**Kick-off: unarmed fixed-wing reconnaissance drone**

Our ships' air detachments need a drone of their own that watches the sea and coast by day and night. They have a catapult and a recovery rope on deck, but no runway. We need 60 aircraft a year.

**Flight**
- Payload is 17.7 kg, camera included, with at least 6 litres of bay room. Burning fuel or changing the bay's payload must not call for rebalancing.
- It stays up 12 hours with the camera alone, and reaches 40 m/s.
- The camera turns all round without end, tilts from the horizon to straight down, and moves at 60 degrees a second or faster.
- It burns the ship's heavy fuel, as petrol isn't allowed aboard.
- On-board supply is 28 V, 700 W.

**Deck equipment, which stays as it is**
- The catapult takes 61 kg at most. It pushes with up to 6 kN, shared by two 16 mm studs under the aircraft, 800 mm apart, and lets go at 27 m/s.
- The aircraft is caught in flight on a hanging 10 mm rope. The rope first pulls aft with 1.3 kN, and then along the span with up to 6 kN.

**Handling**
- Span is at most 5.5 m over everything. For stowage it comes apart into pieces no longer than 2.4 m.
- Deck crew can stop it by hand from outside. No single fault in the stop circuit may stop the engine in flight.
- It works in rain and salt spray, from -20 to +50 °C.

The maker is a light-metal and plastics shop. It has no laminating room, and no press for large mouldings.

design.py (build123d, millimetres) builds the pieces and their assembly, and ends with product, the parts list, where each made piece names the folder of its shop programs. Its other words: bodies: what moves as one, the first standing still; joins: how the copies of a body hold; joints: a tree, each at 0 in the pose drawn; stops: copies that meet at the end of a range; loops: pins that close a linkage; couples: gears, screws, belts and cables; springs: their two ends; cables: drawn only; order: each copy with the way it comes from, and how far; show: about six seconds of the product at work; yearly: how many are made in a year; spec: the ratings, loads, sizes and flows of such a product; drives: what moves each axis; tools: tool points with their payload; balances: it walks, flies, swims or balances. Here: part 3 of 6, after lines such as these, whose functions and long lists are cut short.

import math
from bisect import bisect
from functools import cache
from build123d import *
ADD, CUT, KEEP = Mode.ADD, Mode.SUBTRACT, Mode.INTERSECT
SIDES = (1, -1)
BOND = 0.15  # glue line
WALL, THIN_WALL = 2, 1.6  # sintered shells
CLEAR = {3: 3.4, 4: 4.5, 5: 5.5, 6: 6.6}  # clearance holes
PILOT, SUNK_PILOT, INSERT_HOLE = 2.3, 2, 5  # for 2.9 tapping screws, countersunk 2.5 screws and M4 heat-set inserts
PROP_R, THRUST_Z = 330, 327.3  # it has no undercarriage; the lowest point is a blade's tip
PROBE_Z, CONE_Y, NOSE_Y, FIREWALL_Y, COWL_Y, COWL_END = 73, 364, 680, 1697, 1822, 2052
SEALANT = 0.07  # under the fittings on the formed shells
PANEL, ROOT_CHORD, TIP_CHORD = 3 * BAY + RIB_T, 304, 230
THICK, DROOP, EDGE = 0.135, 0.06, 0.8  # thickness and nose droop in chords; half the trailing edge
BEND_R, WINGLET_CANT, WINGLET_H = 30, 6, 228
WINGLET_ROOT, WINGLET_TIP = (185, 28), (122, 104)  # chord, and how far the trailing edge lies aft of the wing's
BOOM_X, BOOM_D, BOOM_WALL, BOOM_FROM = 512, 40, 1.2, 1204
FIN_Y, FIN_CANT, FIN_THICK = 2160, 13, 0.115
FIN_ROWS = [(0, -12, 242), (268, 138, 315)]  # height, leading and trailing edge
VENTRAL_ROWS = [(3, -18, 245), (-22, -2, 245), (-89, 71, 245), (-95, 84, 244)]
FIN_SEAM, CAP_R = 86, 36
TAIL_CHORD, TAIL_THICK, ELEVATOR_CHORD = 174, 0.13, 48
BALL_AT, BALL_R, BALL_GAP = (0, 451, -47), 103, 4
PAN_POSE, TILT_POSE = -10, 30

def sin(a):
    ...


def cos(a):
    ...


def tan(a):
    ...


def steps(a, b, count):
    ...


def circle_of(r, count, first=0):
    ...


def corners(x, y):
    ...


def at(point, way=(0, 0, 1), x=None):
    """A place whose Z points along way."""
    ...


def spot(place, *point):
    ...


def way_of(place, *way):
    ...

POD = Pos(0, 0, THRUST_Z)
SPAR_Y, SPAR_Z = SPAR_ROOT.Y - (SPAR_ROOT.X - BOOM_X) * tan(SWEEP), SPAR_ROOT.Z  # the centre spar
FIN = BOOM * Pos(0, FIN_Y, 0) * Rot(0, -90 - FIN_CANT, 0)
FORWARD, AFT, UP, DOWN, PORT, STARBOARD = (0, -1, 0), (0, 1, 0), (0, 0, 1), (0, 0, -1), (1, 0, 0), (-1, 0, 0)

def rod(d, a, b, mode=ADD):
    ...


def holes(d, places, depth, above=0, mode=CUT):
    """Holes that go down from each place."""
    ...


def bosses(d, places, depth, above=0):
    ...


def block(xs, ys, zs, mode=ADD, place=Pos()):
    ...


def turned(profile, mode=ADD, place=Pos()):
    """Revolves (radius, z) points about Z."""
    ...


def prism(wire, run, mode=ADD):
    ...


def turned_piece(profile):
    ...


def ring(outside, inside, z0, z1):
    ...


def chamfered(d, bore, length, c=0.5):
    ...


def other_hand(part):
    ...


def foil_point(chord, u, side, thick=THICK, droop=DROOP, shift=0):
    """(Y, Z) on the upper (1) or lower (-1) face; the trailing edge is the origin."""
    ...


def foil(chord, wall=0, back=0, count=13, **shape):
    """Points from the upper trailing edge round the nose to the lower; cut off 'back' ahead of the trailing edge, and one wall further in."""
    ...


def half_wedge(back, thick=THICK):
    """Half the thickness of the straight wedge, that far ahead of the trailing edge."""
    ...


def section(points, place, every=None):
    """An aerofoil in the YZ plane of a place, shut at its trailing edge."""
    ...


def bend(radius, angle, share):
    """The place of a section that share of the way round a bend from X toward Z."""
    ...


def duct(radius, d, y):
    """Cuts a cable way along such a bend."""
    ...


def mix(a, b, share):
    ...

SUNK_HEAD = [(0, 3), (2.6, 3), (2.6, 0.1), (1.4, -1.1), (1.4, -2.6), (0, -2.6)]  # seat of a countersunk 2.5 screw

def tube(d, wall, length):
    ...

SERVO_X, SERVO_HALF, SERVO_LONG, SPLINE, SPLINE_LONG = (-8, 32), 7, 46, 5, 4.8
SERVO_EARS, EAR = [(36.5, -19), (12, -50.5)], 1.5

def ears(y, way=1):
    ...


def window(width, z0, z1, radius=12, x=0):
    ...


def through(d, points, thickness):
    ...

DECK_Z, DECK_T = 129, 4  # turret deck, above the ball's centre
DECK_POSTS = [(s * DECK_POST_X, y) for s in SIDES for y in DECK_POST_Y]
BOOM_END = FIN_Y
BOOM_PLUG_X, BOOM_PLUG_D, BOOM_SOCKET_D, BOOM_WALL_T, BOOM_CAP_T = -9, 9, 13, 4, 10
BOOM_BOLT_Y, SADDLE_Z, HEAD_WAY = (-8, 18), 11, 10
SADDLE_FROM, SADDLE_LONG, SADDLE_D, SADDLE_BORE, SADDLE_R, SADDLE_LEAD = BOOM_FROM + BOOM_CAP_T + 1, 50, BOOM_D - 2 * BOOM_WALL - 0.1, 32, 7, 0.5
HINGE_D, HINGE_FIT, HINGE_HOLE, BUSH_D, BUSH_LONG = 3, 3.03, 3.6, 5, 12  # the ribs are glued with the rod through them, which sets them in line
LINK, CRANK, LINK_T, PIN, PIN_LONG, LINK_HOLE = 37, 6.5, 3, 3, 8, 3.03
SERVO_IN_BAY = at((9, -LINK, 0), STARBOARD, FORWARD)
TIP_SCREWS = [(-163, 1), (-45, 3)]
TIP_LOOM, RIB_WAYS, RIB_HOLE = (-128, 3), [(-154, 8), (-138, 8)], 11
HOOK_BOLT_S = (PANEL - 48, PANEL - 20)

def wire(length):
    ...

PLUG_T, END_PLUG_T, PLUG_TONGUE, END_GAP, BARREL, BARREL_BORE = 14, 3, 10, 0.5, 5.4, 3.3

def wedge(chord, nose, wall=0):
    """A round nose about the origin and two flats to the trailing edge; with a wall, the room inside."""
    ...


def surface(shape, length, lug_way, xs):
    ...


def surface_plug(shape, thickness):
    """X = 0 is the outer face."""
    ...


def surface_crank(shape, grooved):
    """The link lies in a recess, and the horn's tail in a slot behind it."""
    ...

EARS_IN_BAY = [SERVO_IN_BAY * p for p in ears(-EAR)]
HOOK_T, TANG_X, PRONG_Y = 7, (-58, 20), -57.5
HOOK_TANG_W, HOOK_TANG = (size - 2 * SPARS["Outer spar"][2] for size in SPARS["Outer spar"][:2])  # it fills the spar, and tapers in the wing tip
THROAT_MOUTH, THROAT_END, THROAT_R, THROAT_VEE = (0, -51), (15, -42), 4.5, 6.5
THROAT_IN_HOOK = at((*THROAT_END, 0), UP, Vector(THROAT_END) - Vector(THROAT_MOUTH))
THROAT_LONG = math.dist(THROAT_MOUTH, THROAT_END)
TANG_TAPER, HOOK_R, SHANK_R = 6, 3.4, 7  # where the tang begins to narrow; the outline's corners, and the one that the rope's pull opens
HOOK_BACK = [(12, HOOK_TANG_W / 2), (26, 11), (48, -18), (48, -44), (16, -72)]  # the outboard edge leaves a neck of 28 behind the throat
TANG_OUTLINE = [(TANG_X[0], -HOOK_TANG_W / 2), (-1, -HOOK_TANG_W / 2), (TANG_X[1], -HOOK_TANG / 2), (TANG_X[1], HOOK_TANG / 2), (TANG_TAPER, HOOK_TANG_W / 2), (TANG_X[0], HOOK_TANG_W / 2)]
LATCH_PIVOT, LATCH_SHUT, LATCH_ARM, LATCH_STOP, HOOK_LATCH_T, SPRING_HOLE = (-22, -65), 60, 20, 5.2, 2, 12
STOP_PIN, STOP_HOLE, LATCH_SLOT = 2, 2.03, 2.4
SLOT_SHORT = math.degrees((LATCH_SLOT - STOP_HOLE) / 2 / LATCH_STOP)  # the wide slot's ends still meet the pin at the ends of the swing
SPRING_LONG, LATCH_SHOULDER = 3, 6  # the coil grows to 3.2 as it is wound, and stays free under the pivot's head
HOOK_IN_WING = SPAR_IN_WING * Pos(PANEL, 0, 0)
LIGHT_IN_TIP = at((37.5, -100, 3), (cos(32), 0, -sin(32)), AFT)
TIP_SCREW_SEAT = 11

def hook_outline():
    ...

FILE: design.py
def make_hook():
    t, face = HOOK_TANG / 2, HOOK_T / 2
    with BuildPart() as hook:
        extrude(hook_outline(), amount=face, both=True)
        with BuildSketch():
            Polygon(*TANG_OUTLINE, align=None)
        extrude(amount=t, both=True)
        for s in SIDES:  # the throat's edges are bevelled, so that they don't cut the rope
            vee = [(0, s * (face - THROAT_VEE)), (THROAT_VEE, s * face), (0, s * face)]
            turned(vee, CUT, THROAT_IN_HOOK)
            prism(Wire.make_polygon([spot(THROAT_IN_HOOK, 0, y, z) for y, z in (*vee[:2], (-THROAT_VEE, s * face))]), way_of(THROAT_IN_HOOK, -THROAT_LONG, 0, 0), CUT)
        holes(6, [Pos(s - PANEL, 0, t) for s in HOOK_BOLT_S], HOOK_TANG)
        holes(3, [Pos(*LATCH_PIVOT, face)], HOOK_T)
        holes(STOP_HOLE, [Pos(LATCH_PIVOT[0] - LATCH_STOP, LATCH_PIVOT[1], face)], HOOK_T)
    return hook.part

def make_hook_latch():
    with BuildPart() as latch:
        with BuildSketch():
            Circle(8)
            with Locations((LATCH_ARM / 2 - 1.5, 0)):
                SlotCenterToCenter(LATCH_ARM - 3, 6)
            SlotArc(Edge.make_circle(LATCH_STOP, start_angle=180 - LATCH_SHUT + SLOT_SHORT, end_angle=180 - SLOT_SHORT), LATCH_SLOT, mode=CUT)
        extrude(amount=HOOK_LATCH_T)
        through(4.1, [(0, 0)], HOOK_LATCH_T)
        through(1.5, [(SPRING_HOLE, 0)], HOOK_LATCH_T)
    return latch.part


SPRING_Z = HOOK_LATCH_T + 0.2
SPRING_TIPS = [(SPRING_HOLE * cos(LATCH_SHUT), SPRING_HOLE * sin(LATCH_SHUT), 0.6), (-LATCH_STOP - 2, -1.3, SPRING_Z + SPRING_LONG - 0.4)]  # in the latch; against the stop pin


def make_latch_spring():
    (x, y, z), far = SPRING_TIPS
    with BuildPart() as spring:
        turned(ring(5.8, 4.6, SPRING_Z, SPRING_Z + SPRING_LONG))
        rod(0.6, (2.6 * cos(LATCH_SHUT), 2.6 * sin(LATCH_SHUT), SPRING_Z + 0.5), (x, y, SPRING_Z + 0.5))
        rod(0.7, (x, y, z), (x, y, SPRING_Z + 1))
        rod(0.6, (-2.25, *far[1:]), far)
    return spring.part


TIP_WALL, TIP_ROOM, SPIGOT_ROOM = 2.5, (-152, -82), (-108, -30)  # it is hollow between its screws, and in the winglet's spigot
# The hook's tang comes through the skin in a window above the blade and a notch under it, so that no feather edge is left
TANG_WINDOW = [(3, -50), (TANG_X[1] + 0.3, -50), (TANG_X[1] + 0.3, 8), (11, 10), (7, 1), (3, -12)]
TANG_NOTCH = (15, 3)  # its inboard and its aft side


def tip_section(share, wall=0):
    chord, aft = mix(TIP_CHORD, WINGLET_ROOT[0], share), WINGLET_ROOT[1] * share
    return section(foil(chord, wall, 50 * bool(wall), thick=mix(THICK, 0.1, share), droop=DROOP * (1 - share)), bend(BEND_R, 90 - WINGLET_CANT, share) * Pos(0, aft, 0))


WINGLET_IN_TIP = bend(BEND_R, 90 - WINGLET_CANT, 1)
WINGLET_WALL, WINGLET_SPIGOT, WINGLET_SLANT = 1.2, 26, 24
AERIAL_IN_TIP = WINGLET_IN_TIP * at((2, TIP_LOOM[0], 0), (cos(WINGLET_SLANT), sin(WINGLET_SLANT), 0))
LIGHT_WAY = ((-2, TIP_LOOM[0] + 2, 5), (42, -104, 3))


def winglet_section(h, wall=0, slim=1):
    chord, aft = (mix(a, b, h / WINGLET_H) for a, b in zip(WINGLET_ROOT, WINGLET_TIP))
    return section(foil(chord, wall, 26 * bool(wall), thick=0.1 * slim, droop=0), Pos(h, aft, 0), 3)


def winglet_spigot():
    return Solid.make_loft([winglet_section(h, WINGLET_WALL + BOND) for h in (-2, WINGLET_SPIGOT)], ruled=True)


@cache
def make_port_wing_tip():
    hook = Pos(-PANEL, 0, 0) * HOOK_IN_WING
    with BuildPart() as room:
        add(Solid.make_loft([tip_section(share, TIP_WALL) for share in steps(-0.05, 0.8, 6)]))
        block((-10, 60), TIP_ROOM, (-30, 60), KEEP)
    with BuildPart() as pocket:
        add(Solid.make_loft([winglet_section(h, WINGLET_WALL + WALL) for h in (1, WINGLET_SPIGOT + 1)], ruled=True))
        block((0, 30), SPIGOT_ROOM, (-20, 20), KEEP)
    with BuildPart() as tip:
        add(Solid.make_loft([tip_section(share) for share in steps(0, 1, 7)]))
        add(winglet_spigot().moved(WINGLET_IN_TIP))
        with BuildSketch(Plane(LIGHT_IN_TIP)):
            Ellipse(46, 16)
        extrude(amount=-11)
        with BuildSketch(Plane(LIGHT_IN_TIP)):
            Ellipse(46.2, 16.2)
        extrude(amount=15, mode=CUT)
        add([room.part, pocket.part.moved(WINGLET_IN_TIP)], mode=CUT)
        t, w = HOOK_TANG / 2 + 0.3, HOOK_TANG_W / 2 + 0.3
        prism(Wire.make_polygon([spot(hook, x, y, -t) for x, y in ((-0.8, -w), (TANG_X[1] + 0.3, -t), (TANG_X[1] + 0.3, t), (TANG_TAPER + 0.3, w), (-0.8, w))]), way_of(hook, 0, 0, 2 * t), CUT)
        slit = Wire.make_polygon([spot(hook, x, y, -HOOK_T / 2 - 0.3) for x, y in [(-1, w), *((x + 0.3, y + 0.3) for x, y in HOOK_BACK), (-1, -90)]])
        prism(slit, way_of(hook, 0, 0, HOOK_T + 0.6), CUT)
        prism(Wire.make_polygon([spot(hook, x, y, 0) for x, y in TANG_WINDOW]), way_of(hook, 0, 0, 2 * t), CUT)
        block((TANG_NOTCH[0], 40), (-50, TANG_NOTCH[1]), (-2 * t, 0), CUT, hook)
        block((-THROAT_LONG - 15, 6), (-30, 8), (-40, 40), CUT, hook * THROAT_IN_HOOK)  # the rope's way
        seats = [at((TIP_SCREW_SEAT, y, z), PORT) for y, z in TIP_SCREWS]
        holes(CLEAR[3], seats, TIP_SCREW_SEAT + 1)
        holes(6.4, seats, 0, 50)
        duct(BEND_R, 8, TIP_LOOM[0])
        rod(7, *LIGHT_WAY, CUT)
        holes(PILOT, [LIGHT_IN_TIP * Pos(38, 0, 0)], 9)
        holes(6.3, [AERIAL_IN_TIP], 5, 40)
    return tip.part


def make_starboard_wing_tip():
    return other_hand(make_port_wing_tip())


def make_winglet():
    with BuildPart() as winglet:
        add(Solid.make_loft([winglet_section(BOND), winglet_section(WINGLET_H), winglet_section(WINGLET_H + 3, slim=0.4)], ruled=True))
        add(Solid.make_loft([winglet_section(h, WINGLET_WALL) for h in (-1, WINGLET_H - 2)], ruled=True), mode=CUT)
    return winglet.part


def make_winglet_aerial():
    return turned_piece([(0, 0), (3, 0), (3, 30), (1.5, 34), (1.5, 110), (0, 110)])


def make_tip_light():
    with BuildPart() as light:
        with BuildSketch():
            Ellipse(45, 15.5)
        extrude(amount=1.5)
        lens = Solid.revolve(Face(Wire([Edge.make_ellipse(34, 14, start_angle=0, end_angle=180), Edge.make_line((-34, 0), (34, 0))])), 360, Axis.X)
        add(lens.moved(Pos(-2, 0, 0.5) * Rot(-90, 0, 0)))
        split(bisect_by=Plane.XY)
        holes(3.2, [Pos(38, 0, 2)], 3)
    return light.part


# ================================================================ Booms and tail
SLEEVE_FROM, SLEEVE_D, SLEEVE_RINGS = 1978, 51, [2016, 2040, 2065, 2090, 2116, 2141]  # guards the boom abreast of the propeller
FIN_SPIGOT, FIN_BOLT_Y, FIN_WALL, CABLE_WAY_END = 80, 2128, 1.6, 120
FAIRING = [(0, 24), (20, 22), (70, 18.6), (140, 15.8), (200, 12), (246, 7)]  # y and radius of the boom's tail
RUDDER_FOOT, RUDDER_SWEEP, RUDDER_GAP = (18, 178), 19.3, 0.8
RUDDER_IN_FIN = at((*RUDDER_FOOT, 0), (cos(RUDDER_SWEEP), sin(RUDDER_SWEEP), 0), (sin(RUDDER_SWEEP), -cos(RUDDER_SWEEP), 0))  # Z up the hinge, X forward
RUDDER_SERVO_IN_FIN = RUDDER_IN_FIN * Pos(0, 0, -10)
RUDDER_HINGES, RUDDER_WIRE = (86, 161, 240), (70, 256)
FIN_TOP = FIN_ROWS[1][0]
FIN_SCREWS = [(98, 76), (98, 156)]
FIN_BOLT_IN_BOOM = at((0, FIN_BOLT_Y, -SLEEVE_D / 2 + 2), DOWN)
BOOM_HOLES = [(CLEAR[5], [Pos(0, SPAR_Y + y, BOOM_D / 2) for y in BOOM_BOLT_Y], 4), (HEAD_WAY, [at((0, SPAR_Y + y, -BOOM_D / 2), DOWN) for y in BOOM_BOLT_Y], 4),
              (CLEAR[4], [at((0, FIN_BOLT_Y, -BOOM_D / 2), DOWN)], 4)]


def make_boom():
    with BuildPart() as boom:
        rod(BOOM_D, (0, BOOM_FROM, 0), (0, BOOM_END, 0))
        rod(BOOM_D - 2 * BOOM_WALL, (0, BOOM_FROM, 0), (0, BOOM_END, 0), CUT)
        for d, places, depth in BOOM_HOLES:
            holes(d, places, depth, 1)
    return boom.part


ALONG_Y = Rot(-90, 0, 0)


def make_boom_cap():
    """Z = 0 is the boom's front end, and the origin is the plug."""
    r = BOOM_D / 2 - BOOM_WALL - BOND
    with BuildPart() as cap:
        turned([(0, 0), (r, 0), (r, -BOOM_CAP_T), (r - WALL, -BOOM_CAP_T), (r - WALL, -BOOM_WALL_T), (0, -BOOM_WALL_T)], place=Pos(-BOOM_PLUG_X, 0, 0))
        holes(BOOM_PLUG_D + 2 * BOND, [Pos()], BOOM_WALL_T)
    return cap.part


def make_boom_plug():
    r = BOOM_PLUG_D / 2
    return turned_piece([(0, -12), (r, -12), (r, -BOOM_WALL_T - 1.5), (r + 1.5, -BOOM_WALL_T - 1.5), (r + 1.5, -BOOM_WALL_T), (r, -BOOM_WALL_T), (r, 10), (r - 2, 13), (0, 13)])


def make_boom_socket():
    """Its mouth is a funnel, and its insert floats by 1."""
    r, bore = BOOM_SOCKET_D / 2, BOOM_PLUG_D / 2 + 0.05
    return turned_piece([(r - 0.5, 0.5), (r, 0.5), (r, 16), (3, 19), (0, 19), (0, 13.2), (bore, 13.2), (bore, 3)])


SADDLE_HOLES = [(d, [at((0, s * SADDLE_D / 2, SADDLE_FROM - SPAR_Y - y), (0, s, 0)) for y in BOOM_BOLT_Y]) for d, s in ((CLEAR[5], 1), (HEAD_WAY, -1))]


def make_boom_saddle():
    """Z = 0 is the front end, and Y is up."""
    with BuildPart() as saddle:
        with BuildSketch():
            Circle(SADDLE_D / 2)
        extrude(amount=-SADDLE_LONG)
        chamfer(saddle.edges().filter_by(GeomType.CIRCLE), SADDLE_LEAD)
        with BuildSketch() as bore:
            Circle(SADDLE_BORE / 2)
            with Locations((0, SADDLE_Z)):
                Rectangle(SADDLE_D, SADDLE_D, align=(Align.CENTER, Align.MIN), mode=CUT)
            fillet(bore.vertices().group_by(Axis.Y)[-1], SADDLE_R)
        extrude(amount=-SADDLE_LONG, mode=CUT)
        for d, places in SADDLE_HOLES:
            holes(d, places, SADDLE_D / 2)
    return saddle.part


def make_boom_sleeve():
    r, bore = SLEEVE_D / 2, BOOM_D / 2 + BOND
    rings = [p for y in SLEEVE_RINGS for p in ((r, y - 0.7), (r - 0.7, y), (r, y + 0.7))]
    with BuildPart() as sleeve:
        turned([(bore, SLEEVE_FROM), (bore + 1, SLEEVE_FROM), (r, SLEEVE_FROM + 26), *rings, (r, BOOM_END - 10), (FAIRING[0][1], BOOM_END), (bore, BOOM_END)], place=ALONG_Y)
        for ys in ((SLEEVE_FROM + 24, FIN_BOLT_Y - 8), (FIN_BOLT_Y + 8, BOOM_END - 9)):
            turned(ring(SLEEVE_D - 4.4, 0, *ys), CUT, ALONG_Y)
        holes(CLEAR[4], [FIN_BOLT_IN_BOOM], 6)
        holes(8.2, [FIN_BOLT_IN_BOOM], 0, 4)
    return sleeve.part


def fin_section(h, wall=0, back=0, rows=FIN_ROWS, thick=FIN_THICK):
    k = min(range(len(rows) - 1), key=lambda i: abs(h - rows[i][0]) + abs(h - rows[i + 1][0]) - abs(rows[i][0] - rows[i + 1][0]))
    _, nose, tail = (mix(a, b, (h - rows[k][0]) / (rows[k + 1][0] - rows[k][0])) for a, b in zip(rows[k], rows[k + 1]))
    if wall and not back:  # the room ends ahead of the rudder's cove
        back = tail - RUDDER_FOOT[1] - (h - RUDDER_FOOT[0]) * tan(RUDDER_SWEEP) + 13
    return section(foil(tail - nose, wall, back, thick=thick, droop=0), Pos(h, tail, 0), 3)


def fin_body(h0, h1, wall=0):
    return Solid.make_loft([fin_section(h, wall) for h in (h0, h1)], ruled=True)


def rudder_nose(z):
    """The rudder's nose radius, that far up the hinge."""
    h, y = RUDDER_FOOT[0] + z * cos(RUDDER_SWEEP), RUDDER_FOOT[1] + z * sin(RUDDER_SWEEP)
    return half_wedge(mix(FIN_ROWS[0][2], FIN_ROWS[1][2], h / FIN_TOP) - y, FIN_THICK) - 0.3


def rudder_bay():
    with BuildPart() as bay:
        turned([(0, -20), (rudder_nose(-20) + RUDDER_GAP, -20), (rudder_nose(300) + RUDDER_GAP, 300), (0, 300)], place=RUDDER_IN_FIN * Rot(0, 0, 180))
        block((-120, 4), (-20, 20), (-20, 300), place=RUDDER_IN_FIN)
        split(bisect_by=Plane.YZ.offset(RUDDER_FOOT[0] - 1))
    return bay.part


SERVO_BAY = ((SERVO_X[0] - 0.3, 42), (-56, SPLINE_LONG + 0.3))  # in the servo's frame, whose +Y is outboard


@cache
def fin_root_body():
    with BuildPart() as body:
        add(fin_body(-2, FIN_SEAM))
        add(Solid.make_loft([fin_section(h, rows=VENTRAL_ROWS, thick=0.125 if h > -90 else 0.06) for h, _, _ in VENTRAL_ROWS], ruled=True))
        split(bisect_by=Plane.XZ.offset(-0.5), keep=Keep.BOTTOM)
        with BuildSketch():
            with BuildLine():
                side = Spline(*[(r, y) for y, r in FAIRING])
                Polyline(side @ 1, (0, FAIRING[-1][0]), (0, 0), side @ 0)
            make_face()
        revolve(axis=Axis.Y)
    return body.part


def servo_room():
    block((SERVO_X[0] - 0.3, SERVO_X[1] + 0.3), (-SERVO_HALF - 0.2, SERVO_HALF + 0.2), (-SERVO_LONG - 0.3, 0.3), CUT, RUDDER_SERVO_IN_FIN)
    holes(10.4, [RUDDER_SERVO_IN_FIN], 0, 20)
    rod(8, (0, CABLE_WAY_END - 4, 0), spot(RUDDER_SERVO_IN_FIN, 30, 0, -27), CUT)  # for its lead


RUDDER_SERVO_SCREWS = [RUDDER_SERVO_IN_FIN * p for p in ears(-4, -1)]
FIN_SCREWS_IN_FIN = [at((h, y, -z), DOWN) for h, y in FIN_SCREWS for top, nose, tail in [[mix(a, b, h / FIN_TOP) for a, b in zip(*FIN_ROWS)]]
                     for z in [foil_point(tail - nose, (y - nose) / (tail - nose), 1, FIN_THICK, 0)[1] - 0.3]]
FIN_DUCT_Y = 112
# The fin root is hollow up to the wall of the cable way, and so is the boom's tail behind the servo
CABLE_WAY = [(20, 12), (16.6, 70), (14.4, CABLE_WAY_END)]  # radius and y
FIN_ROOM_FROM, TAIL_CONE_ROOM, POWDER_WAY_Y = 13, [(12, 170), (7, 228)], 194


@cache
def make_port_fin_root():
    bore = BOOM_D - 2 * BOOM_WALL - 0.4
    bolt = Rot(0, 90 + FIN_CANT, 0) * Pos(0, -FIN_Y, 0) * FIN_BOLT_IN_BOOM
    with BuildPart() as room:
        add(fin_body(FIN_ROOM_FROM, FIN_SEAM - 5, FIN_WALL))
        add(Solid.make_loft([fin_section(h, FIN_WALL, 24, VENTRAL_ROWS, 0.125) for h in (-FIN_ROOM_FROM, -22.5, -88)], ruled=True))
        turned([(0, TAIL_CONE_ROOM[0][1]), *TAIL_CONE_ROOM, (0, TAIL_CONE_ROOM[-1][1])], place=ALONG_Y)
        rod(8, (-FIN_ROOM_FROM - 1, POWDER_WAY_Y, 0), (0, POWDER_WAY_Y, 0))
        turned([(0, -20), (26, -20), *[(r + WALL, y) for r, y in CABLE_WAY], (0, CABLE_WAY_END + 40)], CUT, ALONG_Y)
        add(fin_body(FIN_SEAM - 6, FIN_SEAM + 23, 2 * FIN_WALL))
        holes(9, FIN_SCREWS_IN_FIN, 30, 1)
        block((-12, 46), (-20, 20), (-60, 14), CUT, RUDDER_SERVO_IN_FIN)
    with BuildPart() as fin:
        add(fin_root_body())
        add(fin_body(FIN_SEAM - 2, FIN_SEAM + 22, FIN_WALL + BOND))
        turned([(0, -FIN_SPIGOT), (bore / 2 - 1, -FIN_SPIGOT), (bore / 2, 2 - FIN_SPIGOT), (bore / 2, 1), (0, 1)], place=ALONG_Y)
        add(room.part, mode=CUT)
        turned([(0, -FIN_SPIGOT - 1), (16, -FIN_SPIGOT - 1), (16, 4), *CABLE_WAY, (0, CABLE_WAY_END)], CUT, ALONG_Y)
        bosses(11, [bolt * Pos(0, 0, -6.5)], 9)
        rod(10, (-30, FIN_DUCT_Y - 30, 0), (0, FIN_DUCT_Y - 30, 0), CUT)
        block((0, FIN_SEAM + 23), (FIN_DUCT_Y - 22, CABLE_WAY_END), (-4, 4), CUT)
        add(rudder_bay(), mode=CUT)
        block(SERVO_BAY[0], (-30, EAR), SERVO_BAY[1], CUT, RUDDER_SERVO_IN_FIN)
        servo_room()
        holes(PILOT, RUDDER_SERVO_SCREWS, 13)
        holes(SUNK_PILOT, FIN_SCREWS_IN_FIN, 13)
        holes(INSERT_HOLE, [bolt], 16)
        rod(4 + 2 * BOND, (0, FAIRING[-1][0] - 15, 0), (0, FAIRING[-1][0] + 1, 0), CUT)
    return fin.part


@cache
def make_port_servo_cover():
    (x0, x1), (z0, z1) = SERVO_BAY
    with BuildPart() as cover:
        add(fin_root_body())
        block((x0 + 0.3, x1 - 0.3), (-30, -EAR), (z0 + 0.3, z1 - 0.3), KEEP, RUDDER_SERVO_IN_FIN)
        add(rudder_bay(), mode=CUT)
        servo_room()
        holes(3.2, RUDDER_SERVO_SCREWS, 4)
        holes(6, RUDDER_SERVO_SCREWS, 0, 20)
    return cover.part


def make_starboard_fin_root():
    return other_hand(make_port_fin_root())


def make_starboard_servo_cover():
    return other_hand(make_port_servo_cover())


def make_fin():
    with BuildPart() as fin:
        add(fin_body(FIN_SEAM + BOND, FIN_TOP))
        add(fin_body(FIN_SEAM - 1, FIN_TOP + 1, FIN_WALL), mode=CUT)
        add(rudder_bay(), mode=CUT)
        for z in RUDDER_HINGES:
            lug = RUDDER_IN_FIN * Pos(0, 0, z)
            bosses(6.4, [lug], 2.5, 2.5)
            block((0, 10), (-1.6, 1.6), (-2.5, 2.5), place=lug)
            holes(HINGE_D + 0.1, [lug], 3, 3)
        for screw in FIN_SCREWS_IN_FIN + [at((p.position.X, p.position.Y, -p.position.Z)) for p in FIN_SCREWS_IN_FIN]:
            turned(SUNK_HEAD, CUT, screw)
    return fin.part


HUB_D, HUB_LONG, HUB_SOCKET, RUDDER_WALL = 8, 20, SPLINE + 0.08, 1.1
HUB_IN_FIN = RUDDER_SERVO_IN_FIN * Pos(0, 0, 0.5)


def make_rudder():
    """In the fin's frame. It is hollow but for its hub, its hinges and a guide for their pin, and drains at its foot."""
    def outline(z, wall=0):
        h, y = RUDDER_FOOT[0] + z * cos(RUDDER_SWEEP), RUDDER_FOOT[1] + z * sin(RUDDER_SWEEP)
        slope = (FIN_ROWS[1][2] - FIN_ROWS[0][2]) / FIN_TOP
        chord = (FIN_ROWS[0][2] + slope * h - y) / (cos(RUDDER_SWEEP) + slope * sin(RUDDER_SWEEP))
        return wedge(chord, rudder_nose(z), wall).outer_wire().moved(RUDDER_IN_FIN * Pos(0, 0, z) * Rot(0, 0, 180))

    with BuildPart() as room:
        add(Solid.make_loft([outline(z, RUDDER_WALL) for z in (-10, 290)], ruled=True))
        for zs in ((-20, HUB_LONG - 6), *((z - 6, z + 6) for z in RUDDER_HINGES)):
            block((-6, 20), (-20, 20), zs, CUT, RUDDER_IN_FIN)
        holes(HINGE_D + 0.3 + 2 * RUDDER_WALL, [RUDDER_IN_FIN * Pos(0, 0, 300)], 300 - RUDDER_WIRE[0] + WALL)
        split(bisect_by=Plane.YZ.offset(FIN_TOP - 2.5 - WALL), keep=Keep.BOTTOM)
    with BuildPart() as rudder:
        add(Solid.make_loft([outline(-10), outline(290)], ruled=True))
        block((RUDDER_FOOT[0] + 1, FIN_TOP - 2.5), (0, 400), (-20, 20), KEEP)
        add(room.part, mode=CUT)
        holes(HUB_D + 2 * BOND, [HUB_IN_FIN], 0, HUB_LONG + BOND)
        for z in RUDDER_HINGES:
            block((-3.8, 12), (-12, 12), (z - 3, z + 3), CUT, RUDDER_IN_FIN)
        holes(HINGE_D + 0.3, [RUDDER_IN_FIN * Pos(0, 0, 280)], 280 - RUDDER_WIRE[0])
    return rudder.part


def make_rudder_hub():
    """Slides onto the servo's output, in a weak retaining compound that takes up its play."""
    with BuildPart() as hub:
        with BuildSketch():
            Circle(HUB_D / 2)
            RegularPolygon(HUB_SOCKET / 2, 6, major_radius=False, mode=CUT)
        extrude(amount=HUB_LONG)
    return hub.part


def make_rudder_pin():
    return wire(RUDDER_WIRE[1] - RUDDER_WIRE[0])


def make_static_wick():
    return turned_piece([(0, -14), (2, -14), (2, 0), (5, 0), (5, 8), (2, 16), (1.5, 36), (0, 36)])


# The tailplane's frame: on the elevator's hinge at the starboard fin cap, X to port, Y aft
CAP_END = bend(CAP_R, 90 - FIN_CANT, 1)
TAIL_TE = FIN_ROWS[1][2] + 1
TAIL_CORNER = spot(FIN * Pos(FIN_TOP, 0, 0) * CAP_END, 0, TAIL_TE - ELEVATOR_CHORD, 0)
TAIL = Pos(-TAIL_CORNER.X, TAIL_CORNER.Y, TAIL_CORNER.Z)
TAIL_SPAN, TAIL_RIB_T, TAIL_WALL, TAIL_COVE = 2 * TAIL_CORNER.X, 8.5, 1.2, 8
TAIL_SPAR_Y, TAIL_SPAR_D, TAIL_SCREWS, TAIL_LOOM_Y = -92, 12, (-105, -55), -65
# The spar is glued in the port rib and slides in the servo rib, where its end has room for the skin to shrink in the cold
TAIL_SPAR_FLOOR, TAIL_SPAR_ROOM = 3, (3.5, 0.5)
TAIL_SPAR_X = (TAIL_SPAR_FLOOR + TAIL_SPAR_ROOM[0], TAIL_SPAN - TAIL_SPAR_FLOOR - TAIL_SPAR_ROOM[1])
ELEVATOR_SECTION = (ELEVATOR_CHORD, half_wedge(ELEVATOR_CHORD, TAIL_THICK) - 0.3, 12, 1.2)
ELEVATOR_LONG = TAIL_SPAN - 2 * END_GAP - PLUG_T - END_PLUG_T
ELEVATOR_HINGES, PEG_D = steps(0, TAIL_SPAN, 5)[1:-1], 8  # three lugs on the tailplane, between the bushes in the fin caps
TAIL_LONG = TAIL_SPAN - 2 * TAIL_RIB_T
CAP_SCREW_SEAT, CAP_SOLID_EDGE = 17, 20  # the cap is hollow, with bosses for the screws and the bush
CAP_HINGE = CAP_END * at((0, TAIL_TE - ELEVATOR_CHORD, 0), PORT)


def under_tail(x, y):
    """The place on the tailplane's underside, Z outward."""
    u = (y - ELEVATOR_CHORD) / TAIL_CHORD + 1
    ahead, point, behind = (Vector(0, *foil_point(TAIL_CHORD, u + du, -1, TAIL_THICK, 0)) for du in (-0.01, 0, 0.01))
    return at((x, y, point.Z), (behind - ahead).cross(Vector(PORT)), PORT)


RIB_SCREW_IN_TAIL = under_tail(40, -107)  # holds the servo rib, which draws out for service


@cache
def make_port_fin_cap():
    """The origin is the fin's top."""
    _, nose, tail = FIN_ROWS[1]
    rise = (cos(RUDDER_SWEEP), sin(RUDDER_SWEEP), 0)
    end = CAP_END * Pos(0, TAIL_TE - ELEVATOR_CHORD, 0)
    seats = [end * at((-CAP_SCREW_SEAT, y, 0), STARBOARD) for y in TAIL_SCREWS]

    def outline(share, wall=0):
        points = foil(mix(tail - nose, TAIL_CHORD, share), wall, CAP_SOLID_EDGE * bool(wall), thick=mix(FIN_THICK, TAIL_THICK, share), droop=0)
        return section(points, bend(CAP_R, 90 - FIN_CANT, share) * Pos(0, mix(tail, TAIL_TE, share), 0))

    with BuildPart() as room:
        add(Solid.make_loft([outline(share, FIN_WALL) for share in steps(0.06, 0.94, 6)]))
        holes(9.4, seats, CAP_SCREW_SEAT + 1, 40)
        holes(13, [CAP_HINGE], 40, 1)
    with BuildPart() as cap:
        add(Solid.make_loft([outline(share) for share in steps(0, 1, 6)]))
        prism(fin_section(FIN_TOP, FIN_WALL + BOND).moved(Pos(-FIN_TOP, 0, 0)), Vector(rise) * -16)
        add(room.part, mode=CUT)
        block((-20, 5), (nose + 22, nose + 96), (-5.5, 5.5), CUT)
        holes(3.2, seats, CAP_SCREW_SEAT + 1)
        holes(6, seats, 0, 40)
        holes(HINGE_HOLE, [CAP_HINGE], 40, 1)
        holes(BUSH_D + BOND, [CAP_HINGE], BUSH_LONG, 1)
        duct(CAP_R, 6, TAIL_TE - ELEVATOR_CHORD + TAIL_LOOM_Y)
        rod(6.6, (1, TAIL_TE - ELEVATOR_CHORD + TAIL_LOOM_Y, 0), (-20, TAIL_TE - ELEVATOR_CHORD + TAIL_LOOM_Y, 0), CUT)
    return cap.part


def make_starboard_fin_cap():
    return other_hand(make_port_fin_cap())


def tail_outline(wall=0):
    points = foil(TAIL_CHORD, wall, ELEVATOR_CHORD + TAIL_COVE + wall, thick=TAIL_THICK, droop=0)
    return Face(section(points, Pos(0, ELEVATOR_CHORD, 0)))


PEG_HOLES = [at((x - TAIL_RIB_T, -TAIL_COVE, 0), AFT) for x in ELEVATOR_HINGES]


def make_tailplane():
    with BuildPart() as plane:
        extrude(tail_outline(), amount=TAIL_LONG, dir=PORT)
        extrude(tail_outline(TAIL_WALL), amount=TAIL_LONG, dir=PORT, mode=CUT)
        turned(SUNK_HEAD, CUT, Pos(-TAIL_RIB_T, 0, 0) * RIB_SCREW_IN_TAIL)
        holes(PEG_D, PEG_HOLES, 3)
    return plane.part


def make_elevator_hinge():
    """On the hinge line. Its flange and peg are glued to the tailplane's rear wall."""
    with BuildPart() as lug:
        rod(6, (-1.5, 0, 0), (1.5, 0, 0))
        block((-1.5, 1.5), (-TAIL_COVE + 1, 0), (-1.5, 1.5))
        block((-10, 10), (0.05 - TAIL_COVE, 1.2 - TAIL_COVE), (-6, 6))
        rod(PEG_D - 0.2, (0, 1 - TAIL_COVE, 0), (0, -TAIL_COVE - 4, 0))
        rod(BARREL_BORE, (-2, 0, 0), (2, 0, 0), CUT)
    return lug.part


def tail_rib_room():
    """Leaves a web, a rim, and bosses for the spar and the screws"""
    with BuildPart() as room:
        extrude(tail_outline(TAIL_WALL + BOND + WALL).moved(Pos(TAIL_SPAR_FLOOR, 0, 0)), amount=30, dir=PORT)
        block((0, 40), (TAIL_SCREWS[0], TAIL_SPAR_Y + TAIL_SPAR_D / 2 + WALL), (-15, 15), CUT)
        for y in TAIL_SCREWS:
            block((0, TAIL_RIB_T + WALL), (y - 4, y + 4), (-15, 15), CUT)
    return room.part


def tail_rib(servo):
    with BuildPart() as piece:
        extrude(tail_outline(), amount=TAIL_RIB_T, dir=PORT)
        extrude(tail_outline(TAIL_WALL + BOND), amount=TAIL_RIB_T + (58 if servo else 14), dir=PORT)
        rod(TAIL_SPAR_D + 2 * BOND, (TAIL_SPAR_FLOOR, TAIL_SPAR_Y, 0), (80, TAIL_SPAR_Y, 0), CUT)
        holes(PILOT, [at((0, y, 0), STARBOARD) for y in TAIL_SCREWS], TAIL_RIB_T + 0.4)
        if servo:
            block((-1, 4), (-LINK - 6.5, 1), (2.8, 15), CUT)  # the link's way
            block((-1, TAIL_RIB_T + 1), (-LINK - 6.5, -LINK + 6.5), (-5.4, 15), CUT)
            block((SERVO_X[0] - 0.3, SERVO_X[1] + 0.3), (-SERVO_HALF, 15), (-SERVO_LONG - 0.3, 0.5), CUT, SERVO_IN_BAY)
            block((SERVO_X[0] - 0.3, 41), (-EAR, 15), (-60, 0.5), CUT, SERVO_IN_BAY)
            holes(PILOT, EARS_IN_BAY, 6)
            for ys in ((-24, 0), (-130, -113)):
                block((TAIL_RIB_T + 10, 80), ys, (-15, 15), CUT)
            rod(5, (-1, TAIL_LOOM_Y, 0), (10, TAIL_LOOM_Y, 0), CUT)
            holes(SUNK_PILOT, [RIB_SCREW_IN_TAIL], 10)
        else:
            add(tail_rib_room(), mode=CUT)
    return piece.part


def make_servo_rib():
    return tail_rib(True)


def make_tail_rib():
    return tail_rib(False)


def make_tail_spar():
    return tube(TAIL_SPAR_D, 1, TAIL_SPAR_X[1] - TAIL_SPAR_X[0])


ELEVATOR_LUG_WAYS = (9, [x - END_GAP - PLUG_T for x in ELEVATOR_HINGES])


def make_elevator():
    return surface(ELEVATOR_SECTION, ELEVATOR_LONG, *ELEVATOR_LUG_WAYS)


def make_elevator_crank():
    return surface_crank(ELEVATOR_SECTION, False)


def make_elevator_plug():
    return surface_plug(ELEVATOR_SECTION, END_PLUG_T)


def make_elevator_rod():
    return wire(TAIL_SPAN + 15)


# ================================================================ Camera turret. Heights are from the ball's centre
BALL = POD * Pos(BALL_AT)
PAN = BALL * Rot(0, 0, PAN_POSE)
TILT = PAN * Rot(TILT_POSE, 0, 0)
# Deck, yoke, bearings, motors and cameras
BEARING, PAN_BEARING = (20, 32, 7), (20, 42, 12)  # 6804 at each cheek; a pair of 6004 bears the turret's tilting moment at launch and capture
JOURNAL, BEARING_SEAT, PAN_SEAT = BEARING[0] + 0.01, BEARING[1] - 0.02, PAN_BEARING[1] - 0.02
BAND, CHEEK_X, FACE_Y, FACE_T = 58, 59, -64, 3
CRADLE_X, CRADLE_T, CRADLE_Y, CRADLE_H = 55, 3, (-38, 43), 66
ARM_X, ARM_PLATE, ARM_BOSS, YOKE_W = 61, 9, 25, 40
BRIDGE_Z, FLANGE_Z, FLANGE_D = (105, 114.5), 113, 46
STATOR_D, STATOR_SEAT, ROTOR_BORE = 50, 10, 16
PAN_LIP, PAN_LIP_BORE, PAN_BOSS_D, CAP_T = 2, 37, 60, 4
PAN_BOSS = PAN_LIP + 2 * PAN_BEARING[2]
BELT_PITCH, BIG_TEETH, SMALL_TEETH, BELT_CENTRES, BELT_Z = 2, 72, 18, 93.4, 119  # GT2 belt, 280 long
PULLEY_SCREWS, CAP_SCREWS, TRUNNION_SCREWS = circle_of(17, 4, 45), circle_of(25, 3, 90), circle_of(15.5, 3, 90)
MOTOR_SCREWS = [(s * 12.5, BELT_CENTRES) for s in SIDES]
MOTOR_SLOT, BELT_TAKE_UP = 4, 1.4  # the motor slides to tension the belt
ARM_SCREWS, CHEEK_SCREWS, SHELL_SCREW_Y = [(109.5, s * 12) for s in SIDES], [(46, s * 12) for s in SIDES], 30
COVER_R, COVER_UP = 47, 30
# Windows: x, z, diameter, and what looks through
WINDOWS = {"Infrared": (12, -46, 52), "Daylight": (23, 14, 48), "Receiver": (-29, 24, 40), "Laser": (-34, -20, 22), "Marker": (14, 58, 18), "Pointer": (-33, -50, 18)}
GLASS_T, FACE_R, FACE_HALF = 2, 78, 54
INFRARED_CASE = (68, 60, 82)  # width, height and length of the case round its cooled core and folded zoom
ARMS_IN_PAN = [at((s * ARM_X, 0, 0), (s, 0, 0), UP) for s in SIDES]
TRUNNIONS_IN_TILT = [at((s * CRADLE_X, 0, 0), (s, 0, 0), (0, s, 0)) for s in SIDES]
FACE_IN_TILT = at((0, FACE_Y + FACE_T, 0), FORWARD, PORT)

def make_turret_deck():
    with BuildPart() as deck:
        with BuildSketch() as outline:
            Polygon((46, -34), (46, 74), (20, 114), (-20, 114), (-46, 74), (-46, -34), align=None)
            fillet(outline.vertices(), 8)
            with Locations((0, 51)):
                RectangleRounded(52, 34, 8, mode=CUT)
        extrude(amount=DECK_T)
        rod(PAN_BOSS_D, (0, 0, 0), (0, 0, PAN_BOSS))
        holes(PAN_SEAT, [Pos(0, 0, PAN_BOSS)], PAN_BOSS - PAN_LIP)
        through(PAN_LIP_BORE, [(0, 0)], PAN_BOSS)
        through(3, CAP_SCREWS, PAN_BOSS)
        through(4, DECK_POSTS, DECK_T)
        with BuildSketch():
            with Locations(*MOTOR_SCREWS):
                SlotCenterToCenter(2 * BELT_TAKE_UP, MOTOR_SLOT, rotation=90)
        extrude(amount=DECK_T, mode=CUT)
        through(8, [(0, BELT_CENTRES)], DECK_T)
    return deck.part


SHOULDER_Z, CIRCLIP_Z = DECK_Z + PAN_LIP - FLANGE_Z, DECK_Z + PAN_BOSS - FLANGE_Z
PAN_SHAFT = [(6.25, 0), (22.5, 0), (22.97, 0.5), (22.97, 4), (11.75, 4), (11.75, SHOULDER_Z), (JOURNAL / 2, SHOULDER_Z), (JOURNAL / 2, CIRCLIP_Z),
             (9.5, CIRCLIP_Z), (9.5, CIRCLIP_Z + 1.3), (JOURNAL / 2, CIRCLIP_Z + 1.3), (JOURNAL / 2, CIRCLIP_Z + 2.8), (9.5, CIRCLIP_Z + 3.3), (6.25, CIRCLIP_Z + 3.3)]


def make_pan_shaft():
    with BuildPart() as shaft:
        turned(PAN_SHAFT)
        through(CLEAR[3], PULLEY_SCREWS, 4)
    return shaft.part


BEARING_CAP = chamfered(PAN_BOSS_D - 2, PAN_LIP_BORE, CAP_T)


def make_bearing_cap():
    with BuildPart() as cap:
        turned(BEARING_CAP)
        through(CLEAR[3], CAP_SCREWS, CAP_T)
    return cap.part


def inner_ring(bearing):
    bore, outside, width = bearing[0] / 2, mix(*bearing[:2], 1 / 3) / 2, bearing[2]
    return turned_piece([(bore + 0.3, 0), (outside - 0.1, 0), (outside - 0.1, width), (bore + 0.3, width), (bore, width - 0.3), (bore, 0.3)])


def outer_ring(bearing):
    return turned_piece(chamfered(bearing[1], mix(*bearing[:2], 1 / 3), bearing[2], 0.3))


def make_circlip():
    with BuildPart() as clip:
        turned(ring(23.6, 19, 0, 1.2))
        block((0, 15), (-1.5, 1.5), (-1, 2), CUT)
    return clip.part


def make_slip_ring_stator():
    with BuildPart() as stator:
        turned([(0, 0), (29, 0), (29, 2), (13, 2), (13, 4.5), (0, 4.5)])
        through(CLEAR[3], CAP_SCREWS, 2)
        holes(6.1, [Pos(0, 0, 3.6)], 7)
    return stator.part


def make_slip_ring_rotor():
    return turned_piece([(0, -22), (6.2, -22), (6.2, -0.2), (3, -0.2), (3, 3.5), (0, 3.5)])


def pitch_radius(teeth):
    return teeth * BELT_PITCH / 2 / math.pi


def pulley(teeth, bore):
    r = pitch_radius(teeth) - 0.25
    turned([(bore / 2, -2), (r + 1.5, -2), (r + 1.5, -0.5), (r, -0.5), (r, 6.5), (r + 1.5, 6.5), (r + 1.5, 8), (bore / 2, 8)])
    add([Solid.make_cylinder(0.55, 7, Plane((*p, -0.5))) for p in circle_of(r - 0.2, teeth)], mode=CUT)


def make_pan_pulley():
    with BuildPart() as wheel:
        pulley(BIG_TEETH, 23.6)
        holes(CLEAR[3], [Pos(*p, 8) for p in PULLEY_SCREWS], 10)
        holes(6, [Pos(*p, 8) for p in PULLEY_SCREWS], 3)
    return wheel.part


def make_pan_pinion():
    with BuildPart() as wheel:
        pulley(SMALL_TEETH, 5.04)
        block((2.02, 2.6), (-1.6, 1.6), (-2, 8))  # D bore
    return wheel.part


def make_pan_belt():
    def loop(out):
        big, small = (pitch_radius(t) - 0.25 + out for t in (BIG_TEETH, SMALL_TEETH))
        lean = math.degrees(math.asin((big - small) / BELT_CENTRES))
        a, b = ([(s * r * cos(lean), y + r * sin(lean)) for s in SIDES] for r, y in ((big, 0), (small, BELT_CENTRES)))
        return Face(Wire([Edge.make_three_point_arc(a[1], (0, -big), a[0]), Edge.make_line(a[0], b[0]),
                          Edge.make_three_point_arc(b[0], (0, BELT_CENTRES + small), b[1]), Edge.make_line(b[1], a[1])]))

    with BuildPart() as belt:
        with BuildSketch():
            add(loop(0.9))
            add(loop(0.02), mode=CUT)
        extrude(amount=6)
    return belt.part


MOTOR_FEET = [at((x, 0, 0), DOWN) for x, _ in MOTOR_SCREWS]


def make_pan_motor():
    with BuildPart() as motor:
        turned([(2.55, 0), (17.5, 0), (17.5, 20), (16, 22), (0, 22), (0, 16.1), (2.55, 16.1)])
        holes(3, MOTOR_FEET, 6)
    return motor.part


def make_pan_motor_shaft():
    with BuildPart() as shaft:
        rod(5, (0, 0, -16), (0, 0, 16))
        block((2, 3), (-3, 3), (-17, -6), CUT)
    return shaft.part


BRIDGE_T, GROOVE_FLOOR = BRIDGE_Z[1] - BRIDGE_Z[0], 2
BRIDGE_END_HOLES = [at((s * ARM_X, y, z - BRIDGE_Z[0]), (s, 0, 0)) for s in SIDES for z, y in ARM_SCREWS]


def make_yoke_bridge():
    with BuildPart() as bridge:
        with BuildSketch() as outline:
            Rectangle(2 * ARM_X, YOKE_W)
            Circle(27)
            fillet(outline.vertices().filter_by(lambda v: abs(abs(v.Y) - YOKE_W / 2) < 0.01 and abs(v.X) < 30), 6)
        extrude(amount=BRIDGE_T)
        holes(FLANGE_D, [Pos(0, 0, BRIDGE_T)], BRIDGE_Z[1] - FLANGE_Z)
        block((-ARM_X, ARM_X), (-4, 4), (GROOVE_FLOOR, BRIDGE_T), CUT)  # cable groove
        through(3, PULLEY_SCREWS, BRIDGE_T)
        holes(4, BRIDGE_END_HOLES, 12)
    return bridge.part


def make_yoke_arm():
    """X is up and Z outward."""
    with BuildPart() as arm:
        with BuildSketch() as outline:
            Circle(28)
            with Locations((BRIDGE_Z[1] / 2, 0)):
                Rectangle(BRIDGE_Z[1], YOKE_W)
            fillet(outline.vertices().filter_by(lambda v: 10 < v.X < 25), 6)
            with Locations((BRIDGE_Z[1], 0)):
                SlotOverall(24, 8, mode=CUT)  # cable notch
        extrude(amount=ARM_PLATE)
        rod(56, (0, 0, ARM_PLATE), (0, 0, ARM_BOSS))
        holes(STATOR_D, [Pos(0, 0, ARM_BOSS)], ARM_BOSS - STATOR_SEAT)
        holes(BEARING_SEAT, [Pos(0, 0, ARM_BOSS)], ARM_BOSS - 2)
        through(29, [(0, 0)], 2)
        through(CLEAR[4], ARM_SCREWS, ARM_PLATE)
        through(3, CHEEK_SCREWS, ARM_PLATE)
    return arm.part


TRUNNION = [(5, -3), (7.6, -3), (7.98, -2.6), (7.98, 0), (20, 0), (20, 3), (11.75, 3), (11.75, 8), (JOURNAL / 2, 8), (JOURNAL / 2, 14.6), (9.6, 15),
            (7.98, 15), (7.98, 28.5), (7.5, 29), (5, 29)]


def make_trunnion():
    with BuildPart() as trunnion:
        turned(TRUNNION)
        through(CLEAR[3], TRUNNION_SCREWS, 3)
    return trunnion.part


def make_tilt_stator():
    with BuildPart() as stator:
        turned(ring(STATOR_D - 0.06, 30, 0, 13))
        for k in range(12):
            block((14, 21), (-1, 1), (-1, 14), CUT, Rot(0, 0, 30 * k))
    return stator.part


def rotor_ring(width):
    return turned_piece([(ROTOR_BORE / 2, -1), (11.5, -1), (11.5, 1), (14.5, 1), (14.5, width), (ROTOR_BORE / 2, width)])


def camera_screws(name):
    x, z, d = WINDOWS[name]
    return [(x + s * d / 4, z) for s in SIDES] if d > 30 else [(x, z)]


WEB_SCREWS = [at((x, CRADLE_Y[1], z), AFT) for name in WINDOWS for x, z in camera_screws(name)]
GYRO_AT_XZ, GYRO_PITCH, WEB_WAY = (0, -12), 36, (-14, 55)
WEB_WAY_IN_TILT = at((WEB_WAY[0], CRADLE_Y[1], WEB_WAY[1]), AFT)
GYRO_SCREWS = [at((GYRO_AT_XZ[0] + s * GYRO_PITCH / 2, CRADLE_Y[1], GYRO_AT_XZ[1]), AFT) for s in SIDES]
SHELL_SCREWS = [at((s * CRADLE_X, y, 0), (s, 0, 0)) for y in (-SHELL_SCREW_Y, SHELL_SCREW_Y) for s in SIDES]
TRUNNION_HOLES = [p * Pos(*q) for p in TRUNNIONS_IN_TILT for q in TRUNNION_SCREWS]
# Two brass weights balance the ball about its axis. Two shoulder screws meet the port arm just beyond the ends of its range
BALANCE_D, BALANCE_T, BALANCE_SCREWS = 26, 51, [at((s * 36, CRADLE_Y[1] - CRADLE_T, 57), FORWARD) for s in SIDES]
TILT_RANGE, STOP_R, STOP_SHOULDER = (-30, 90), 34, 8
STOP_LEAD = 5 + math.degrees(math.asin((YOKE_W + 7) / 2 / STOP_R))
TILT_STOPS = [at((CRADLE_X, STOP_R * cos(a), STOP_R * sin(a)), PORT) for a in (90 - TILT_RANGE[0] + STOP_LEAD, 90 - TILT_RANGE[1] - STOP_LEAD)]
CRADLE_NOSE, CRADLE_SHOULDER = 22, 26  # half height at the flange's front; where its taper begins


def make_camera_cradle():
    with BuildPart() as cradle:
        with BuildSketch(Plane.XY.offset(-CRADLE_H)):
            add(window(2 * CRADLE_X, -100, CRADLE_Y[1], 2 * CRADLE_T))
            add(window(2 * (CRADLE_X - CRADLE_T), -100, CRADLE_Y[1] - CRADLE_T, CRADLE_T), mode=CUT)
        extrude(amount=2 * CRADLE_H)
        with BuildSketch(Plane.YZ):
            Polygon((CRADLE_Y[0], -CRADLE_NOSE), (CRADLE_SHOULDER, -CRADLE_H), (50, -CRADLE_H), (50, CRADLE_H), (CRADLE_SHOULDER, CRADLE_H), (CRADLE_Y[0], CRADLE_NOSE), align=None)
        extrude(amount=60, both=True, mode=KEEP)
        holes(16, TRUNNIONS_IN_TILT, CRADLE_T)
        holes(3, TRUNNION_HOLES + SHELL_SCREWS + GYRO_SCREWS + TILT_STOPS, CRADLE_T)
        holes(4, BALANCE_SCREWS, CRADLE_T)
        holes(CLEAR[3], WEB_SCREWS, CRADLE_T)
        holes(RIB_HOLE, [WEB_WAY_IN_TILT], CRADLE_T)
    return cradle.part


def make_balance_weight():
    return turned_piece(ring(BALANCE_D, CLEAR[4], 0, BALANCE_T))


def camera_feet(name):
    x, z, _ = WINDOWS[name]
    return [at((a - x, b - z, 0), DOWN) for a, b in camera_screws(name)]


def camera(name):
    """Stands on the cradle's web and looks along Z."""
    r, length = WINDOWS[name][2] / 2 - 1, CRADLE_Y[1] - CRADLE_T - FACE_Y - 6
    with BuildPart() as unit:
        turned([(0, 0), (r, 0), (r, 40), (r - 2, 43), (r - 2, length - 18), (r, length - 15), (r, length), (r - 2, length), (r - 2, length - 3), (0, length - 2)])
        if name == "Infrared":
            with BuildSketch():
                RectangleRounded(*INFRARED_CASE[:2], 6)
            extrude(amount=INFRARED_CASE[2])
        holes(3, camera_feet(name), 7)
    return unit.part


def make_gyro():
    with BuildPart() as gyro:
        block((-13, 13), (-12, 12), (0, 12))
        with BuildSketch():
            SlotCenterToCenter(GYRO_PITCH, 8)
        extrude(amount=2)
        through(CLEAR[3], [(s * GYRO_PITCH / 2, 0) for s in SIDES], 2)
    return gyro.part


def globe(r):
    """A sphere whose poles lie on X."""
    return Solid.make_sphere(r).moved(Rot(0, 90, 0))


def face_outline(grow=0):
    with BuildSketch() as outline:
        Circle(FACE_R + grow)
        Rectangle(2 * (FACE_HALF + grow), 200, mode=KEEP)
        fillet(outline.vertices().filter_by(lambda v: abs(v.Y) > 1), 10 + grow)
    return outline.sketch


def ball_half(side):
    """The front (-1) or rear (1) half of the band that tilts. A bead of sealant shuts the seam, and the gap round the trunnions."""
    with BuildPart() as room:
        add(globe(BALL_R - WALL))
        block((-CRADLE_X - 0.1, CRADLE_X + 0.1), (FACE_Y + FACE_T + WALL, 110), (-110, 110), KEEP)
    with BuildPart() as half:
        add(globe(BALL_R))
        block((0.4 - BAND, BAND - 0.4), (SEALANT, 110) if side > 0 else (FACE_Y, -SEALANT), (-110, 110), KEEP)
        add(room.part, mode=CUT)
        rod(40 + 2 * BOND, (-BAND, 0, 0), (BAND, 0, 0), CUT)
        holes(4.4, TILT_STOPS, 1, 5)
        holes(CLEAR[3], SHELL_SCREWS, 1, 5)
        if side < 0:
            extrude(face_outline(0.25).moved(FACE_IN_TILT), amount=5, dir=FORWARD, mode=CUT)
            extrude(face_outline(-4).moved(FACE_IN_TILT), amount=WALL + 0.5, dir=AFT, mode=CUT)
    return half.part


def make_ball_front():
    return ball_half(-1)


def make_ball_rear():
    return ball_half(1)


def make_face_plate():
    with BuildPart() as plate:
        extrude(face_outline(), amount=FACE_T)
        for x, z, d in WINDOWS.values():
            holes(d + 0.4, [Pos(x, z, FACE_T)], GLASS_T)
            through(d - 4, [(x, z)], FACE_T)
    return plate.part


def glass(name):
    r = WINDOWS[name][2] / 2
    return turned_piece([(0, 0), (r, 0), (r, GLASS_T), (0, GLASS_T)])


def on_globe(y, z, r):
    normal = Vector(math.sqrt(BALL_R ** 2 - y * y - z * z), y, z) / BALL_R
    return at(normal * r, normal)


COVER_SCREWS = [on_globe((COVER_R - 7) * cos(a), COVER_UP + (COVER_R - 7) * sin(a), BALL_R - 0.2) for a in (-90, -145, -35, 160, 20)]


def make_cheek():
    across = lambda d, mode: rod(d, (0, 0, COVER_UP), (120, 0, COVER_UP), mode)
    web = ARM_X + ARM_PLATE
    with BuildPart() as ledge:
        add(globe(BALL_R - 0.5))
        across(2 * COVER_R + 6, KEEP)
        add(globe(BALL_R - 8), mode=CUT)
    with BuildPart() as seat:
        add(globe(BALL_R + 2))
        across(2 * COVER_R + 0.6, KEEP)
        add(globe(BALL_R - WALL), mode=CUT)
    with BuildPart() as cheek:
        add(globe(BALL_R))
        add(globe(BALL_R - WALL), mode=CUT)
        add(ledge.part)
        add(seat.part, mode=CUT)
        across(2 * COVER_R - 24, CUT)
        for s in SIDES:
            block((web, web + 3), sorted((s * 7, s * 46)), (38, 56))
        block((CHEEK_X, 110), (-110, 110), (-110, 110), KEEP)
        block((0, web + 0.3), (-YOKE_W / 2 - 0.5, YOKE_W / 2 + 0.5), (56.5, 110), CUT)
        block((0, web + 9), (-5, 5), (56.5, 110), CUT)
        holes(CLEAR[3], [at((web + 3, y, z), PORT) for z, y in CHEEK_SCREWS], 3)
        holes(SUNK_PILOT, COVER_SCREWS, 9)
    return cheek.part


def make_cheek_cover():
    with BuildPart() as cover:
        add(globe(BALL_R))
        rod(2 * COVER_R, (0, 0, COVER_UP), (120, 0, COVER_UP), KEEP)
        add(globe(BALL_R - WALL + 0.05), mode=CUT)
        block((0, ARM_X + ARM_PLATE + 0.5), (-30, 30), (56.5, 110), CUT)
        block((0, ARM_X + ARM_PLATE + 9), (-5, 5), (56.5, 110), CUT)
        for screw in COVER_SCREWS:
            turned(SUNK_HEAD, CUT, screw)
    return cover.part


# ================================================================ Engine module. Its frame: Z aft along the crankshaft, Y down, Z = 0 on the firewall
ENGINE = POD * Pos(0, FIREWALL_Y, 0) * ALONG_Y
# Engine, generator, mounts, throttle and propeller hub
# A hand-held starter turns it by a hexagon in the propeller plate's stem. The propeller draws air in at the scoops and the chin, and out at the back.
# A duct leads each scoop's air into a shroud that lies close round its cylinder, so all of it passes between the fins. On the launcher a blower feeds the scoops
ISOLATOR, PLATE_T, STANDOFF = 20, 5, 60
PLATE_Z = ISOLATOR + PLATE_T
STATOR_SPIGOT, STANDOFF_SPIGOT, SPIGOT_LONG, WASHER_T = 20, 9, 3, 3  # spigots in reamed holes centre the stator on the crankshaft
CASE_Z, CASE_R, CASE_END, FLANGE_Z0, FLANGE_T = PLATE_Z + STANDOFF, 42, 353, 356, 10
CYLINDERS = [(1, 174), (-1, 198)]  # side and place along the crankshaft
ENGINE_BOLTS, STATOR_SCREWS, PROP_BOLTS = corners(41, 41), circle_of(18, 3, 30), circle_of(22, 6)
PROP_SPACER, PROP_HUB, PROP_PLATE_T, PROP_PILOT, PROP_POSE = 32, 26, 5, 12, 98
PROP_Z = FLANGE_Z0 + FLANGE_T + PROP_SPACER
PILOT_END = PROP_Z + PROP_HUB + PROP_PLATE_T - 1
PROP_PITCH = 483
# Radius, chord, thickness, blade angle
BLADE = [(24, 30, 22, 15), *[(r, chord, thick, math.degrees(math.atan(PROP_PITCH / (2 * math.pi * r))))
                             for r, chord, thick in ((70, 40, 11), (110, 54, 8.5), (170, 56, 6.5), (240, 46, 4.6), (300, 31, 3), (PROP_R - 0.3, 12, 1.6))]]
INTAKE = at((0, -CASE_R, 236), (0, -1, 0), PORT)  # the pad on the crankcase: Z up, Y aft
BRACKET_T, SPINDLE_Z, THROTTLE_BORE = 3, 10, 22
THROTTLE_SCREWS = [(0, s * 21) for s in SIDES]
THROTTLE_SERVO = at((24, 0, SPINDLE_Z), STARBOARD, AFT)
THROTTLE_EARS = [THROTTLE_SERVO * p for p in ears(-EAR, -1)]
EXHAUST_X, MUFFLER_Y = 74, 90
